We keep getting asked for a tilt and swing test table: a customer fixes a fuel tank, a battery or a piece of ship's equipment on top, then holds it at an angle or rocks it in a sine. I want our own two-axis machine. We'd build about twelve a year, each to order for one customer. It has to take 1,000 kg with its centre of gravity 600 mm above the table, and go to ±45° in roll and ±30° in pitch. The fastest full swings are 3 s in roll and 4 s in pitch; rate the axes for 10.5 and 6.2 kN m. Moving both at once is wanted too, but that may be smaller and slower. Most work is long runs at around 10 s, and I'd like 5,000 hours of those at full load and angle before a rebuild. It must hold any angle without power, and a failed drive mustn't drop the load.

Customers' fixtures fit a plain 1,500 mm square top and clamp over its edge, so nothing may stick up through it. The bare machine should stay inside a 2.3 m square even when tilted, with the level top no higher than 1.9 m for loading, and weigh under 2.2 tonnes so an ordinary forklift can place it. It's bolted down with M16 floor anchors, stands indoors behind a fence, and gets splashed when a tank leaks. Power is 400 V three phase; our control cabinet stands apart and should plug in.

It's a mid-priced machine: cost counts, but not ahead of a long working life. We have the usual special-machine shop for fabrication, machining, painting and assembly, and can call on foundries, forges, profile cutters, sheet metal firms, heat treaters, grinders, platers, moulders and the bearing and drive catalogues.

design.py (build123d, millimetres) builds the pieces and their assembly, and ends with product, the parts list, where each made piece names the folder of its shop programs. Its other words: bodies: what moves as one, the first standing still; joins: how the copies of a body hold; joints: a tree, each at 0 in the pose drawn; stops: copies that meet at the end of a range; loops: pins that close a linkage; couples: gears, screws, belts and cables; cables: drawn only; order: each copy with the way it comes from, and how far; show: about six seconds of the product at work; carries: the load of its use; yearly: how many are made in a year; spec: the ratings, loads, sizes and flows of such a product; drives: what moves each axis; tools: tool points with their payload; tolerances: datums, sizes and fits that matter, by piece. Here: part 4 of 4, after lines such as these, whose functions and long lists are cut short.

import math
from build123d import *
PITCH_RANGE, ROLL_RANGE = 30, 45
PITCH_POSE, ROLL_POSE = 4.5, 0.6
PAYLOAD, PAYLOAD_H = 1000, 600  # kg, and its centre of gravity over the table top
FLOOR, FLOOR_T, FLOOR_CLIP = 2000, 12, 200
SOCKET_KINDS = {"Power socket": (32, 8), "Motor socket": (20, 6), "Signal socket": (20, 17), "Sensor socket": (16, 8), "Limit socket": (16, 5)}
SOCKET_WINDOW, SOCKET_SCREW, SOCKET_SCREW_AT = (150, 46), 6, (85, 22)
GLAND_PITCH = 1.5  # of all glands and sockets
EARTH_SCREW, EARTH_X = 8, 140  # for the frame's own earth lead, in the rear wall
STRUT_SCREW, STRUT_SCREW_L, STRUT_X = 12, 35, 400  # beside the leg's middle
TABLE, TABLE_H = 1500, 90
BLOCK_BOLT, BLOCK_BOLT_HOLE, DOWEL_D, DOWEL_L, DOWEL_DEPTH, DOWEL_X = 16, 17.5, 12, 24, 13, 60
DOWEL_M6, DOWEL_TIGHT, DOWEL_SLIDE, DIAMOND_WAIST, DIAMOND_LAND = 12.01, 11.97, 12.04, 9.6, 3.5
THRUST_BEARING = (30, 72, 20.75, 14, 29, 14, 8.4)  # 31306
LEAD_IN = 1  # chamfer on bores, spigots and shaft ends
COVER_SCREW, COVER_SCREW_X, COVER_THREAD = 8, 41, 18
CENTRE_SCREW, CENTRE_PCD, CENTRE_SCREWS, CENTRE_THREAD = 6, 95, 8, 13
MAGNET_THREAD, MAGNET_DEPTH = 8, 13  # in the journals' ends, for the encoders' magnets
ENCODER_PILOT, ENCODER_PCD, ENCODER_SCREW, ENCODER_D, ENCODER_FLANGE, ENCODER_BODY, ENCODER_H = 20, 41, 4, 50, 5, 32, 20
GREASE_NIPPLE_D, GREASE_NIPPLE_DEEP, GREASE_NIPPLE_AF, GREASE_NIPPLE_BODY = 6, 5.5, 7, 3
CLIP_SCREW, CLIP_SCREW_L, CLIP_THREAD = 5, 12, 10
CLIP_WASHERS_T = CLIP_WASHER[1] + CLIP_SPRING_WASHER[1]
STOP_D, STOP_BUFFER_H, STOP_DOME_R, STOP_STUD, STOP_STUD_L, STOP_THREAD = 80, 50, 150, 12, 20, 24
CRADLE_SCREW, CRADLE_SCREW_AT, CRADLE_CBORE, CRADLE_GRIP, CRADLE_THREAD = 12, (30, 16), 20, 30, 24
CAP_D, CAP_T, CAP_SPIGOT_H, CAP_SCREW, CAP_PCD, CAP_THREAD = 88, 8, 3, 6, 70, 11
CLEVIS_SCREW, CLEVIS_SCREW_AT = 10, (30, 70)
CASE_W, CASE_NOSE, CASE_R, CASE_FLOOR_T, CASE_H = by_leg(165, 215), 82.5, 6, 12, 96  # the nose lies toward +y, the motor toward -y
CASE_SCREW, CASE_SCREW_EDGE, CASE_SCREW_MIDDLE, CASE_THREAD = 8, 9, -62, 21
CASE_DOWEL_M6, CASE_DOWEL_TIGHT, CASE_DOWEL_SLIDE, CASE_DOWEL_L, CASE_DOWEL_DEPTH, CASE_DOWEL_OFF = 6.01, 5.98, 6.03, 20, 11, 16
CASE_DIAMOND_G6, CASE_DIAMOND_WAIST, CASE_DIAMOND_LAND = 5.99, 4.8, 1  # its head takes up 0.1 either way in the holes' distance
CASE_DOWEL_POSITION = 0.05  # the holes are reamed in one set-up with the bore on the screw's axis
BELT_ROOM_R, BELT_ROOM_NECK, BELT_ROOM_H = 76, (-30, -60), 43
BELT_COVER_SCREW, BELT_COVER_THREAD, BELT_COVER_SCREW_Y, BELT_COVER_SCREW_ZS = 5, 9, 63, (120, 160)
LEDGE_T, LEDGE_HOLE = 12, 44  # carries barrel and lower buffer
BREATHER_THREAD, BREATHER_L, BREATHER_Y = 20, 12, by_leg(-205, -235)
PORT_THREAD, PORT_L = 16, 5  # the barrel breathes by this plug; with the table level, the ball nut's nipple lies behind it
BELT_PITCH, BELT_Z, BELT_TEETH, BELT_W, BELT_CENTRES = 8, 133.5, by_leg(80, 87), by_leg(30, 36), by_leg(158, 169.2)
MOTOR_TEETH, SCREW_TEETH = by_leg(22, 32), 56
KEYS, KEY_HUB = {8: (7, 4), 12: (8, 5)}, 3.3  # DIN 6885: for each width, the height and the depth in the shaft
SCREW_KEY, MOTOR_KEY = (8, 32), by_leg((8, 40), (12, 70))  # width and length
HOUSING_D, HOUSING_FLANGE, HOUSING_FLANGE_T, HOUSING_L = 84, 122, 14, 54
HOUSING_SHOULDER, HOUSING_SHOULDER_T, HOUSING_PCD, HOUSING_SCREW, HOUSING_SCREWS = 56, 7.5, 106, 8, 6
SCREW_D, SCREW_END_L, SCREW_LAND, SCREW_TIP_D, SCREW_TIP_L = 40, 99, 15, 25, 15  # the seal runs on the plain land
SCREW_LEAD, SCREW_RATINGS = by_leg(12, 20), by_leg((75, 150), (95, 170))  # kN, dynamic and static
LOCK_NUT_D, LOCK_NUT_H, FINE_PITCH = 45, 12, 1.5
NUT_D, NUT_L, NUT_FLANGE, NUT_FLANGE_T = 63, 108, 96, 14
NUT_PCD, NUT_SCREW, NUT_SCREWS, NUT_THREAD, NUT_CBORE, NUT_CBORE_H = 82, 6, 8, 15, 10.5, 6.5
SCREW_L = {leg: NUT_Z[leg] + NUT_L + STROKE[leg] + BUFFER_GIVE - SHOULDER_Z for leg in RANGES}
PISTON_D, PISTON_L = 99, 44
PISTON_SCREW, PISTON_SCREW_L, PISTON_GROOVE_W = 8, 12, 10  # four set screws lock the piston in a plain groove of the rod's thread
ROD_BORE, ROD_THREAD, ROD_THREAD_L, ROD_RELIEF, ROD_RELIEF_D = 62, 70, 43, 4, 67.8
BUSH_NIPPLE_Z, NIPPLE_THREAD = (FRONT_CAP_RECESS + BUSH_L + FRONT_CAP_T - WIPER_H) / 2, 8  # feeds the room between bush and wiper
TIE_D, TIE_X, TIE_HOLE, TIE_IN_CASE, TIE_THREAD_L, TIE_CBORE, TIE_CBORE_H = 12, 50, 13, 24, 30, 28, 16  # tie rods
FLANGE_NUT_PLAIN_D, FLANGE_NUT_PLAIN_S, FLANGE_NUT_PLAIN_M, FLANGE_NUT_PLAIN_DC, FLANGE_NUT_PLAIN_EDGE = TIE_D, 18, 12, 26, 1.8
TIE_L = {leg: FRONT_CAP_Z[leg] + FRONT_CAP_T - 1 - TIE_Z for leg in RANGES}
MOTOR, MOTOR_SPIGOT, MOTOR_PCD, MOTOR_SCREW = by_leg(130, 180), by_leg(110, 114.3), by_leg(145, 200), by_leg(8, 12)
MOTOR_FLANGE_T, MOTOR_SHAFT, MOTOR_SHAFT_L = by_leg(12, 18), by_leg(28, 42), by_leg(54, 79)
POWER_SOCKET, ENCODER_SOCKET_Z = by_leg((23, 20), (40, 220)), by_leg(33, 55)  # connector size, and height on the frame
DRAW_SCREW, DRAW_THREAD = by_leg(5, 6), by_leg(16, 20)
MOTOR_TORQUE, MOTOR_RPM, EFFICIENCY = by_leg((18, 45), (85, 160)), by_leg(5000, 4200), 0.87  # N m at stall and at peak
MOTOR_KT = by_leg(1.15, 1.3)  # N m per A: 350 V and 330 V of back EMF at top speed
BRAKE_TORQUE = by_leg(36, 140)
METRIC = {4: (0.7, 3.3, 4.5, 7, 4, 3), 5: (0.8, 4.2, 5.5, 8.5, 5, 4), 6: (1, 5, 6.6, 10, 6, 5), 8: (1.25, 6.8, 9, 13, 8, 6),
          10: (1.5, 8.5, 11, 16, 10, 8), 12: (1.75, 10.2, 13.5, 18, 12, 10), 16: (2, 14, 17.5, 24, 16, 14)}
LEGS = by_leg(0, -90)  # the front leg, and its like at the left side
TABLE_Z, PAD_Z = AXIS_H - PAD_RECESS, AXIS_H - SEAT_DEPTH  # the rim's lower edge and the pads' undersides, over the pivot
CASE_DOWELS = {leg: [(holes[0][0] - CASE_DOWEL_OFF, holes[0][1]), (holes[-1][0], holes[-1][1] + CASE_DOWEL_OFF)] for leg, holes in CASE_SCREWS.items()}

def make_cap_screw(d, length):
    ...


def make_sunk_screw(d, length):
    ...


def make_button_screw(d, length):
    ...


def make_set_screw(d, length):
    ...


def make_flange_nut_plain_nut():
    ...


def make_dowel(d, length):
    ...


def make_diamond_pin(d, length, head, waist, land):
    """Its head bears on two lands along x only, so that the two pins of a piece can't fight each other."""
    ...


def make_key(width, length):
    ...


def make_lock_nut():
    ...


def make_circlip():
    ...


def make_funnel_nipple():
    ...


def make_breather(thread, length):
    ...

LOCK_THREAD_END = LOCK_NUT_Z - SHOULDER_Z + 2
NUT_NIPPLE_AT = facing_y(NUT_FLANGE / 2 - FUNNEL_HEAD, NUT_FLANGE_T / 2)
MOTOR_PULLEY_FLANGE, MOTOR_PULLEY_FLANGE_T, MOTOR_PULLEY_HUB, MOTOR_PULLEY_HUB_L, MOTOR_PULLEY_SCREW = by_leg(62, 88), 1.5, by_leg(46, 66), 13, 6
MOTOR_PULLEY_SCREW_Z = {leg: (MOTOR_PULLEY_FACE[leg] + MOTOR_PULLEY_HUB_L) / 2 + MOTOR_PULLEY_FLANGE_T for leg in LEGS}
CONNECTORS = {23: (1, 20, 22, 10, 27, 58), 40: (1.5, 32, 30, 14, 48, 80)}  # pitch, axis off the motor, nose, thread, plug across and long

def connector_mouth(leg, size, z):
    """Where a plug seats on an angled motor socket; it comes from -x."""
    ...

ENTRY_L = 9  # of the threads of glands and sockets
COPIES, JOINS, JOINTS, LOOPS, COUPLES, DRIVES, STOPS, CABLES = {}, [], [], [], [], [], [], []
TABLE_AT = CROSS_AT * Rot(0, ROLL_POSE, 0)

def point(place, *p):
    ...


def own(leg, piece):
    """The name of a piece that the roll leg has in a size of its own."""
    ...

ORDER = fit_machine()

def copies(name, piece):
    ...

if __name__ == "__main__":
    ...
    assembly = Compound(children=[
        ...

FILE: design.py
        *copies("Flush nipple", make_funnel_nipple()),  # Flush nipple
        *copies("Breather", make_breather(BREATHER_THREAD, BREATHER_L)),  # Breather
        *copies("Port plug", make_breather(PORT_THREAD, PORT_L)),  # Port plug
        *copies("Screw key", make_key(*SCREW_KEY)),  # Screw key
        *copies("Motor key", make_key(*MOTOR_KEY["pitch"])),  # Motor key
        *copies("Roll motor key", make_key(*MOTOR_KEY["roll"])),  # Roll motor key
        *copies("Lock nut", make_lock_nut()),  # Lock nut
        *copies("Circlip", make_circlip()),  # Circlip
        *copies("Dowel", make_dowel(DOWEL_M6, DOWEL_L)),  # Dowel
        *copies("Diamond pin", make_diamond_pin(DOWEL_M6, DOWEL_L, DOWEL_M6, DIAMOND_WAIST, DIAMOND_LAND)),  # Diamond pin
        *copies("Case dowel", make_dowel(CASE_DOWEL_M6, CASE_DOWEL_L)),  # Case dowel
        *copies("Case diamond pin", make_diamond_pin(CASE_DOWEL_M6, CASE_DOWEL_L, CASE_DIAMOND_G6, CASE_DIAMOND_WAIST, CASE_DIAMOND_LAND)),  # Case diamond pin
        *copies("Gimbal bolt", make_cap_screw(BLOCK_BOLT, 100)),  # Gimbal bolt
        *copies("Head bolt", make_cap_screw(BLOCK_BOLT, 100)),  # Head bolt
        *copies("Block screw", make_cap_screw(BLOCK_BOLT, 50)),  # Block screw
        *copies("Gimbal cover screw", make_sunk_screw(COVER_SCREW, 25)),  # Gimbal cover screw
        *copies("Centre cover screw", make_sunk_screw(CENTRE_SCREW, 20)),  # Centre cover screw
        *copies("Pin cap screw", make_sunk_screw(CAP_SCREW, 16)),  # Pin cap screw
        *copies("Housing screw", make_sunk_screw(HOUSING_SCREW, 25)),  # Housing screw
        *copies("Case screw", make_cap_screw(CASE_SCREW, 30)),  # Case screw
        *copies("Motor screw", make_cap_screw(MOTOR_SCREW["pitch"], 30)),  # Motor screw
        *copies("Roll motor screw", make_cap_screw(MOTOR_SCREW["roll"], 40)),  # Roll motor screw
        *copies("Cradle screw", make_cap_screw(CRADLE_SCREW, 50)),  # Cradle screw
        *copies("Strut screw", make_cap_screw(STRUT_SCREW, STRUT_SCREW_L)),  # Strut screw
        *copies("Socket plate screw", make_cap_screw(SOCKET_SCREW, 16)),  # Socket plate screw
        *copies("Belt cover screw", make_button_screw(BELT_COVER_SCREW, 10)),  # Belt cover screw
        *copies("Clevis screw", make_cap_screw(CLEVIS_SCREW, 25)),  # Clevis screw
        *copies("Nut screw", make_cap_screw(NUT_SCREW, 20)),  # Nut screw
        *copies("Encoder screw", make_cap_screw(ENCODER_SCREW, 12)),  # Encoder screw
        *copies("Draw screw", make_sunk_screw(DRAW_SCREW["pitch"], 30)),  # Draw screw
        *copies("Roll draw screw", make_sunk_screw(DRAW_SCREW["roll"], 40)),  # Roll draw screw
        *copies("Piston set screw", make_set_screw(PISTON_SCREW, PISTON_SCREW_L)),  # Piston set screw
        *copies("Pulley set screw", make_set_screw(MOTOR_PULLEY_SCREW, 6)),  # Pulley set screw
        *copies("Earth screw", make_cap_screw(EARTH_SCREW, 12)),  # Earth screw
        *copies("Tie nut", make_flange_nut_plain_nut()),  # Tie nut
    ])

GREY, DARK = "#a9aebb paint", "#3a3a37 paint"
S235, S355, C45, ALLOY, AL6061 = "mild steel S235", "structural steel S355", "steel C45", "alloy steel 42CrMo4", "aluminium 6061-T6"


def thread(male, d, pitch, start, end):
    """A thread about z between two heights, or between two points."""
    start, end = ([0, 0, v] if isinstance(v, (int, float)) else list(v) for v in (start, end))
    return {"male": male, "d": d, "pitch": pitch, "from": start, "to": end}


def made(material, finish, *names, **more):
    return {name: {"folder": name.lower().replace(" ", "_"), "material": material, "finish": finish, **more} for name in names}


def bought(name, material, finish, grams, *threads, **more):
    return {"bought": name, "material": material, "finish": finish, "grams": grams, **({"threads": list(threads)} if threads else {}), **more}


def both(*names):
    return [own(leg, name) for name in names for leg in LEGS]


def socket_thread(leg, size, z):
    mouth = connector_mouth(leg, size, z)
    return thread(True, size, CONNECTORS[size][0], point(mouth), point(mouth, 0, 0, CONNECTORS[size][3]))


def drive_units(leg, kilowatts, grams):
    """Grams are those of shield, frame, stator, rotor, bearing, brake housing, brake, small pulley, belt and key."""
    (rated, peak), (dynamic, static), name, (key_w, key_l) = MOTOR_TORQUE[leg], SCREW_RATINGS[leg], leg.title(), MOTOR_KEY[leg]
    shield, frame, stator, rotor, bearing, rear, brake, pulley, belt, key = grams
    motor = (f"AC servo motor frame {MOTOR[leg]}, 400 V, {kilowatts} kW, {rated} N m at stall, peak {peak} N m, {MOTOR_KT[leg]} N m/A, {MOTOR_RPM[leg]} rpm at most, "
             f"with thermal protector, 24 V brake {BRAKE_TORQUE[leg]} N m and absolute encoder")
    screw = (f"ball screw and nut {SCREW_D} x {SCREW_LEAD[leg]}, two starts, {SCREW_L[leg]} long, {dynamic} kN dynamic, {static} kN static; "
             "ends and nut machined to drawing")
    set_screw = [(r, 0, MOTOR_PULLEY_SCREW_Z[leg]) for r in (MOTOR_SHAFT[leg] / 2 + KEY_HUB, MOTOR_PULLEY_HUB[leg] / 2)]
    nipple = point(NUT_NIPPLE_AT), point(NUT_NIPPLE_AT, 0, 0, -NIPPLE_THREAD)
    return {f"{name} motor shield": bought(motor, "aluminium", "bright aluminium", shield),
            f"{name} motor frame": bought(motor, "aluminium", DARK, frame, socket_thread(leg, *POWER_SOCKET[leg])),
            f"{name} motor stator": bought(motor, "electrical steel and copper", "copper", stator),
            f"{name} motor rotor": bought(motor, "steel", "bright steel", rotor),
            f"{name} motor bearing": bought(motor, "bearing steel", "ground steel", bearing),
            f"{name} motor brake housing": bought(motor, "aluminium", DARK, rear, socket_thread(leg, 23, ENCODER_SOCKET_Z[leg])),
            f"{name} motor brake": bought(motor, "steel", "zinc steel", brake),
            f"{name} motor encoder": bought(motor, "PBT", "green plastic", 120),
            f"{name} motor cover": bought(motor, "aluminium", DARK, 190),
            f"{name} ball screw": bought(screw, "bearing steel", "bright steel", 500 + 9 * SCREW_L[leg], thread(True, SCREW_D, SCREW_LEAD[leg], SCREW_LAND, SCREW_L[leg]),
                                         thread(True, THRUST_BEARING[0], FINE_PITCH, -SCREW_END_L, LOCK_THREAD_END)),
            f"{name} ball nut": bought(screw, "bearing steel", "grey steel", 1900, thread(False, SCREW_D, SCREW_LEAD[leg], 0, NUT_L), thread(False, GREASE_NIPPLE_D, 1, *nipple)),
            own(leg, "Motor pulley"): bought(f"timing pulley 8M, {MOTOR_TEETH[leg]} teeth, {BELT_W[leg]} mm belt, bore {MOTOR_SHAFT[leg]}, keyway", C45, "blackened steel",
                                             pulley, thread(False, MOTOR_PULLEY_SCREW, 1, *set_screw)),
            own(leg, "Belt"): bought(f"timing belt round-tooth 8 mm, carbon cords, {BELT_W[leg]} wide, endless, {BELT_PITCH * BELT_TEETH[leg]} long, {BELT_TEETH[leg]} teeth",
                                     "rubber", "black rubber", belt, flexible=True),
            own(leg, "Motor key"): bought(f"parallel key DIN6885 A {key_w} x {KEYS[key_w][0]} x {key_l}, steel C45", C45, "bright steel", key)}


def tie_threads(leg):
    return [thread(True, TIE_D, METRIC[TIE_D][0], *ends) for ends in ((0, TIE_IN_CASE), (TIE_L[leg] - TIE_THREAD_L, TIE_L[leg]))]

def case_tolerances(leg):
    """The datums of case and floor are the face that they meet on, the bore on the screw's axis, and a long side."""
    side, middle = CASE_W[leg] / 2, CASE_DOWEL_DEPTH / 2
    return {own(leg, piece): {"general": "ISO 2768-mK", "datums": [[0, CASE_NOSE - LEAD_IN, face], [bore / 2, 0, bore_z], [side, 0, middle]],
                              "features": [{"at": [x, y, middle], "position": CASE_DOWEL_POSITION} for x, y in CASE_DOWELS[leg]]}
            for piece, face, bore, bore_z in (("Belt case", 0, LEDGE_HOLE, BELT_ROOM_H + LEAD_IN), ("Case floor", CASE_FLOOR_T, HOUSING_D, middle))}


def entry(d):
    return thread(True, d, GLAND_PITCH, -ENTRY_L, 0)


PIVOT_NAME, THRUST_NAME = "taper roller bearing 32010, 50 x 80 x 20", "taper roller bearing 31306, 30 x 72 x 20.75"
NEEDLE_NAME, ENCODER_NAME = "machined ring needle bearing NK 40/20, 40 x 50 x 20", "absolute magnetic angle encoder, 16 bit SSI, 24 V 1 W"
SWITCH_NAME = "magnetic rotary limit switch, 24 V, two normally closed outputs, each open from its set angle on"
P_CLIP_NAME = "P-clip 6 mm, band 12 wide, rubber-lined steel, M5"
BODIES = {"frame": []}
for piece_name, placed in COPIES.items():
    for number, (_, body_name) in enumerate(placed, 1):
        BODIES.setdefault(body_name, []).append(f"{piece_name}-{number}")

product = {
    "name": "Two-axis motion simulation platform",
    "yearly": 12,
    "pieces": {
        **made(S235, GREY, "Floor plate", "Deck", "Base wall", "Socket wall", "Base rib", "Deck pad", "Eye", "Column", "Fin", "Shelf", "Gusset", "Pad post", "Strut lug", "Strut", *both("Socket plate")),
        **made(S355, GREY, "Head plate", "Table top", "Table rim", "Table rib", "Centre pad", "Leg pad", "Stop post"),
        **made(S355, DARK, "Centre block", "Roll block", "Stop cradle", "Head block", "Gimbal cover", "Clevis", *both("Gimbal block", "Rod fork", "Case floor")),
        **made(C45, DARK, "Centre cover", "Encoder cover", "Pin cap", "Centre stay", "Gimbal stay"),
        **made(ALLOY, DARK, "Cross", "Gimbal shaft"),
        **made("case-hardening steel 16MnCr5", "ground steel", "Gimbal pin"),
        **made("phosphor bronze", "bronze", "Thrust washer", "Rod bush"),
        **made(AL6061, DARK, "Front cap", *both("Belt case", "Barrel")),
        **made(S235, DARK, "Belt cover"),
        **made(S235, "blackened steel", *both("Motor clamp plate")),
        **made(C45, "blackened steel", "Thrust housing", "Screw pulley"),
        **made(C45, "zinc steel", "Tie rod", threads=tie_threads("pitch")),
        **made(C45, "zinc steel", "Roll tie rod", threads=tie_threads("roll")),
        **made(S355, "chrome", *both("Rod"), threads=[thread(True, ROD_THREAD, FINE_PITCH, 0, ROD_THREAD_L - ROD_RELIEF)]),
        **made("aluminium 7075-T6", "aluminium", "Piston", threads=[thread(False, ROD_THREAD, FINE_PITCH, 0, PISTON_L)]),
        **made("acetal (POM)", "white plastic", "Tip bush"),
        **made("rubber NBR", "black rubber", "Buffer"),
        **made("TPU", "black rubber", "Long buffer"),
        **made(AL6061, "aluminium", "Stop tube"),
        **drive_units("pitch", 4.5, (1450, 460, 4200, 4400, 200, 1300, 1800, 510, 95, 17)),
        **drive_units("roll", 15, (3300, 5600, 30000, 19000, 410, 3100, 6000, 1300, 125, 51)),
        "Pivot bearing outer ring": bought(PIVOT_NAME, "bearing steel 100Cr6", "ground steel", 130),
        "Pivot bearing inner ring": bought(PIVOT_NAME, "bearing steel 100Cr6", "ground steel", 240),
        "Thrust bearing outer ring": bought(THRUST_NAME, "bearing steel 100Cr6", "ground steel", 150),
        "Thrust bearing inner ring": bought(THRUST_NAME, "bearing steel 100Cr6", "ground steel", 240),
        "Needle bearing cup": bought(NEEDLE_NAME, "bearing steel 100Cr6", "ground steel", 60),
        "Needle bearing needles": bought(NEEDLE_NAME, "bearing steel 100Cr6", "bright steel", 23),
        "Bearing shim": bought("laminated peel shim 68 x 80 x 2, layers of 0.05", "stainless steel", "bright steel", 11),
        "Stay shim": bought("laminated peel washer 17.5 x 38 x 2, layers of 0.05", "stainless steel", "bright steel", 7),
        "Stop buffer": bought("polyurethane buffer 80 x 50, 95 Shore A, domed, on a steel plate with stud M12 x 20", "TPU", "black rubber", 420,
                              thread(True, STOP_STUD, METRIC[STOP_STUD][0], -STOP_STUD_L, 0)),
        "Ledge seal": bought("rotary shaft seal 40 x 62 x 7, type A, nbr", "rubber", "black rubber", 27),
        "Hub seal": bought("rotary shaft seal 45 x 72 x 8, type A, nbr", "rubber", "black rubber", 38),
        "Shaft seal": bought("rotary shaft seal 60 x 80 x 8, type A, nbr", "rubber", "black rubber", 38),
        "Wiper": bought("rod wiper 75 x 87 x 7, polyurethane in a steel case", "rubber", "black rubber", 25),
        "Guide strip": bought("piston guide strip 9.7 x 1.55, PTFE and bronze, cut from the roll", "PTFE", "#d9cc96 plastic", 14, flexible=True),
        "Magnet strip": bought("flexible piston magnet strip 6 x 2, cut from the roll", "rubber", "black rubber", 13),
        **{name: bought(unit, "aluminium", "black anodised aluminium", 80) for name, unit in (("Angle encoder", ENCODER_NAME), ("Rotary limit switch", SWITCH_NAME))},
        **{name: bought(unit, "stainless steel", "stainless steel", 17, thread(True, MAGNET_THREAD, METRIC[MAGNET_THREAD][0], -10, 0))
           for name, unit in (("Encoder magnet", ENCODER_NAME), ("Switch magnet", SWITCH_NAME))},
        "Limit switch": bought("bistable magnetic cylinder switch with tie rod clamp, 24 V, normally closed", "PA6", "black plastic", 20),
        **{name: bought(f"keyed {kind}", "zinc", "#4a4a48 plastic", grams, thread(False, size, CONNECTORS[size][0], 0, CONNECTORS[size][3] + 1))
           for name, kind, size, grams in (("Plug M23", "power plug M23, 6 pins, 630 V 30 A", 23, 110), ("Plug M40", "power plug M40, 8 pins, 630 V 75 A", 40, 420),
                                           ("Signal plug", "signal plug M23, 17 pins, 60 V 3 A", 23, 100))},
        **{name: bought(f"keyed panel socket {kind}, entry M{SOCKET_KINDS[name][0]} x 1.5", "brass", "nickel", grams, entry(SOCKET_KINDS[name][0]))
           for name, kind, grams in (("Power socket", "M40, power, 8 pins, 630 V 75 A", 240), ("Motor socket", "M23, power, 6 pins, 630 V 30 A", 70),
                                     ("Signal socket", "M23, signal, 17 pins, 60 V 3 A", 65), ("Sensor socket", "M12, A-coded, 8 pins, 30 V 2 A", 22),
                                     ("Limit socket", "M12, B-coded, 5 pins, 60 V 4 A", 22))},
        **{f"Gland M{d}": bought(f"cable gland M{d} x 1.5, nylon, IP68", "PA6", "black plastic", grams, entry(d)) for d, grams in ((12, 4), (16, 7), (25, 19), (40, 55))},
        "P-clip band": bought(P_CLIP_NAME, "zinc steel", "zinc steel", 4.4),
        "P-clip liner": bought(P_CLIP_NAME, "rubber", "black rubber", 0.7, flexible=True),
        "P-clip screw": bought("socket cap screw M5 x 12 with captive spring and plain washers", "steel", "blackened steel", 4,
                               thread(True, CLIP_SCREW, METRIC[CLIP_SCREW][0], CLIP_WASHERS_T - CLIP_SCREW_L, 0)),
        "Grease nipple": bought("grease nipple M6, DIN 71412 A, straight", "steel", "zinc steel", 3, thread(True, GREASE_NIPPLE_D, 1, -GREASE_NIPPLE_DEEP, 0)),
        "Flush nipple": bought("funnel grease nipple M6, DIN 3405 A", "steel", "blackened steel", 2, thread(True, GREASE_NIPPLE_D, 1, -GREASE_NIPPLE_DEEP, 0)),
        "Breather": bought("breather plug M20 x 1.5, sintered bronze", "brass", "brass", 35, thread(True, BREATHER_THREAD, FINE_PITCH, -BREATHER_L, 0)),
        "Port plug": bought("breather plug M16 x 1.5, short, sintered bronze", "brass", "brass", 18, thread(True, PORT_THREAD, FINE_PITCH, -PORT_L, 0)),
        "Screw key": bought("parallel key DIN6885 A 8 x 7 x 32, steel C45", C45, "bright steel", 13),
        "Lock nut": bought("self-locking bearing nut M30 x 1.5", "steel", "blackened steel", 80, thread(False, THRUST_BEARING[0], FINE_PITCH, 0, LOCK_NUT_H)),
        "Tie nut": bought("flange nut M12, smooth, class 8, zinc plated, DIN 6923", "steel, class 8", "zinc steel", 22.3, thread(False, TIE_D, METRIC[TIE_D][0], 0, FLANGE_NUT_PLAIN_M)),
        "Circlip": bought("shaft circlip DIN 471 25 x 1.2, groove 23.9 x 1.3", "spring steel", "blackened steel", 2, flexible=True),
        "Dowel": bought("hardened dowel pin 12 x 24, m6, DIN 6325", "bearing steel 100Cr6", "ground steel", 21),
        "Diamond pin": bought("hardened diamond locating pin 12 x 24, m6", "bearing steel 100Cr6", "ground steel", 18),
        "Case dowel": bought("hardened dowel pin 6 x 20, m6, DIN 6325", "bearing steel 100Cr6", "ground steel", 4.4),
        "Case diamond pin": bought("hardened diamond locating pin 6 x 20, shank m6, head g6", "bearing steel 100Cr6", "ground steel", 3.5),
        # Cap screws are class 12.9 and countersunk ones 10.9. Every screw and nut is set with threadlocker, which no join names
        **{name: {"bought": size, "finish": "blackened steel"} for name, size in (
            ("Gimbal bolt", "ISO4762 M16x100"), ("Head bolt", "ISO4762 M16x100"), ("Block screw", "ISO4762 M16x50"), ("Gimbal cover screw", "ISO10642 M8x25"),
            ("Centre cover screw", "ISO10642 M6x20"), ("Pin cap screw", "ISO10642 M6x16"), ("Housing screw", "ISO10642 M8x25"), ("Case screw", "ISO4762 M8x30"),
            ("Motor screw", "ISO4762 M8x30"), ("Clevis screw", "ISO4762 M10x25"), ("Nut screw", "ISO4762 M6x20"), ("Encoder screw", "ISO4762 M4x12"),
            ("Draw screw", "ISO10642 M5x30"), ("Pulley set screw", "ISO4026 M6x6"), ("Earth screw", "ISO4762 M8x12"), ("Roll motor screw", "ISO4762 M12x40"),
            ("Roll draw screw", "ISO10642 M6x40"), ("Cradle screw", "ISO4762 M12x50"), ("Socket plate screw", "ISO4762 M6x16"), ("Belt cover screw", "ISO7380 M5x10"),
            ("Piston set screw", "ISO4026 M8x12"), ("Strut screw", "ISO4762 M12x35"))},
    },
    "tolerances": {**case_tolerances("pitch"), **case_tolerances("roll")},
    "bodies": BODIES,
    "joins": JOINS,
    "joints": JOINTS,
    "loops": LOOPS,
    "couples": COUPLES,
    "stops": STOPS,
    "drives": DRIVES,
    # The tool point is the specimen's centre of gravity, at its greatest height over the table top.
    # It stands by itself, but is run anchored by sixteen M16 and behind a fence, with the specimen's fixture clamped to the rim
    "tools": [{"on": "Table top-1", "at": point(TABLE_AT, 0, 0, TABLE_Z + TABLE_H + PAYLOAD_H), "payload_kg": PAYLOAD}],
    "carries": [{"on": ["Table top-1"], "newtons": round(9.81 * PAYLOAD)}],
    # Supply. The cabinet stands apart, on 400 V three phase behind an isolator and 63 A fuses. It holds both servo drives on one
    # 565 V link with a braking resistor, a buffered 24 V 10 A supply with a 4 A fuse for each brake and 1 A for the sensors, the motion
    # controller and the safety controller; its cables plug into the base's rear wall. Plugs and cables bear 2.5 times their rating for 5 s.
    #   Roll motor:     drive 1, 65 A, 125 A for 2 s; M40 power socket and plug (75 A); 25 mm cable, 4 x 16 mm2 with earth, and a brake pair.
    #   Pitch motor:    drive 2, 16 A, 40 A for 2 s; M23 power socket and plug (30 A); 14 mm cable, 4 x 2.5 mm2 with earth, and a brake pair.
    #   Brakes:         24 V, 1 A and 2.5 A, from their drive's brake output; springs close them within 50 ms when it is off.
    #   Motor encoders: with the winding thermistors, to their drive's feedback input, 0.2 A each; M23 signal, 17 pins; 9 mm cables.
    #   Limit switches: two a cylinder, 24 V 10 mA, normally closed, to their drive's two limit inputs; one M12 B a cylinder; 6 mm cables.
    #   Roll limits:    the rotary switch on the cross opens at 45.5 deg either way, at any pitch; 24 V 30 mA, in series with the roll
    #                   cylinder's switches; M12 B; 6 mm cable up the column.
    #   Angle encoders: one an axis, 24 V 40 mA, to the controllers' two SSI inputs; M12 A; 6 mm cables up the column.
    #   Service loops:  the roll encoder and the rotary switch ride on the table; their cables are PUR, for lasting flexing at 5 diameters.
    #   Stop buttons:   on the cabinet and the fence, in two channels to the safety controller. The drives brake at peak torque, the brakes
    #                   close, and then the torque is cut (SS1). A limit switch does the same, and so does a speed from which the axis
    #                   could not stop within its range.
    #   Power loss:     the drives brake on the link's charge. If one fails, its brake alone stops the fastest swing by 48 deg, on the roll stop.
    #   Heat:           there is no fan; the fastest swing at full load takes 60 N m rms, and the thermistors end a run at 130 C.
    #   Earth:          each motor through its power cable, and the frame by a 16 mm2 lead of its own to the earth screw.
    "cables": CABLES,
    "order": ORDER,
    "show": [{"move": {"pitch": PITCH_RANGE - PITCH_POSE}, "seconds": 0.8}, {"move": {"pitch": -PITCH_RANGE - PITCH_POSE}, "seconds": 1.6},
             {"move": {"pitch": -PITCH_POSE, "roll": ROLL_RANGE - ROLL_POSE}, "seconds": 1}, {"move": {"roll": -ROLL_RANGE - ROLL_POSE}, "seconds": 1.5},
             {"move": {"pitch": 18 - PITCH_POSE, "roll": 27 - ROLL_POSE}, "seconds": 1.3}, {"move": {"pitch": 0, "roll": 0}, "seconds": 0.8}],
    "spec": {"grams": 1800000, "size": [FLOOR, FLOOR, None], "volts": 400,
             "loads": [{"joint": "pitch", "newton_metres": 6200}, {"joint": "roll", "newton_metres": 10500}]},
}
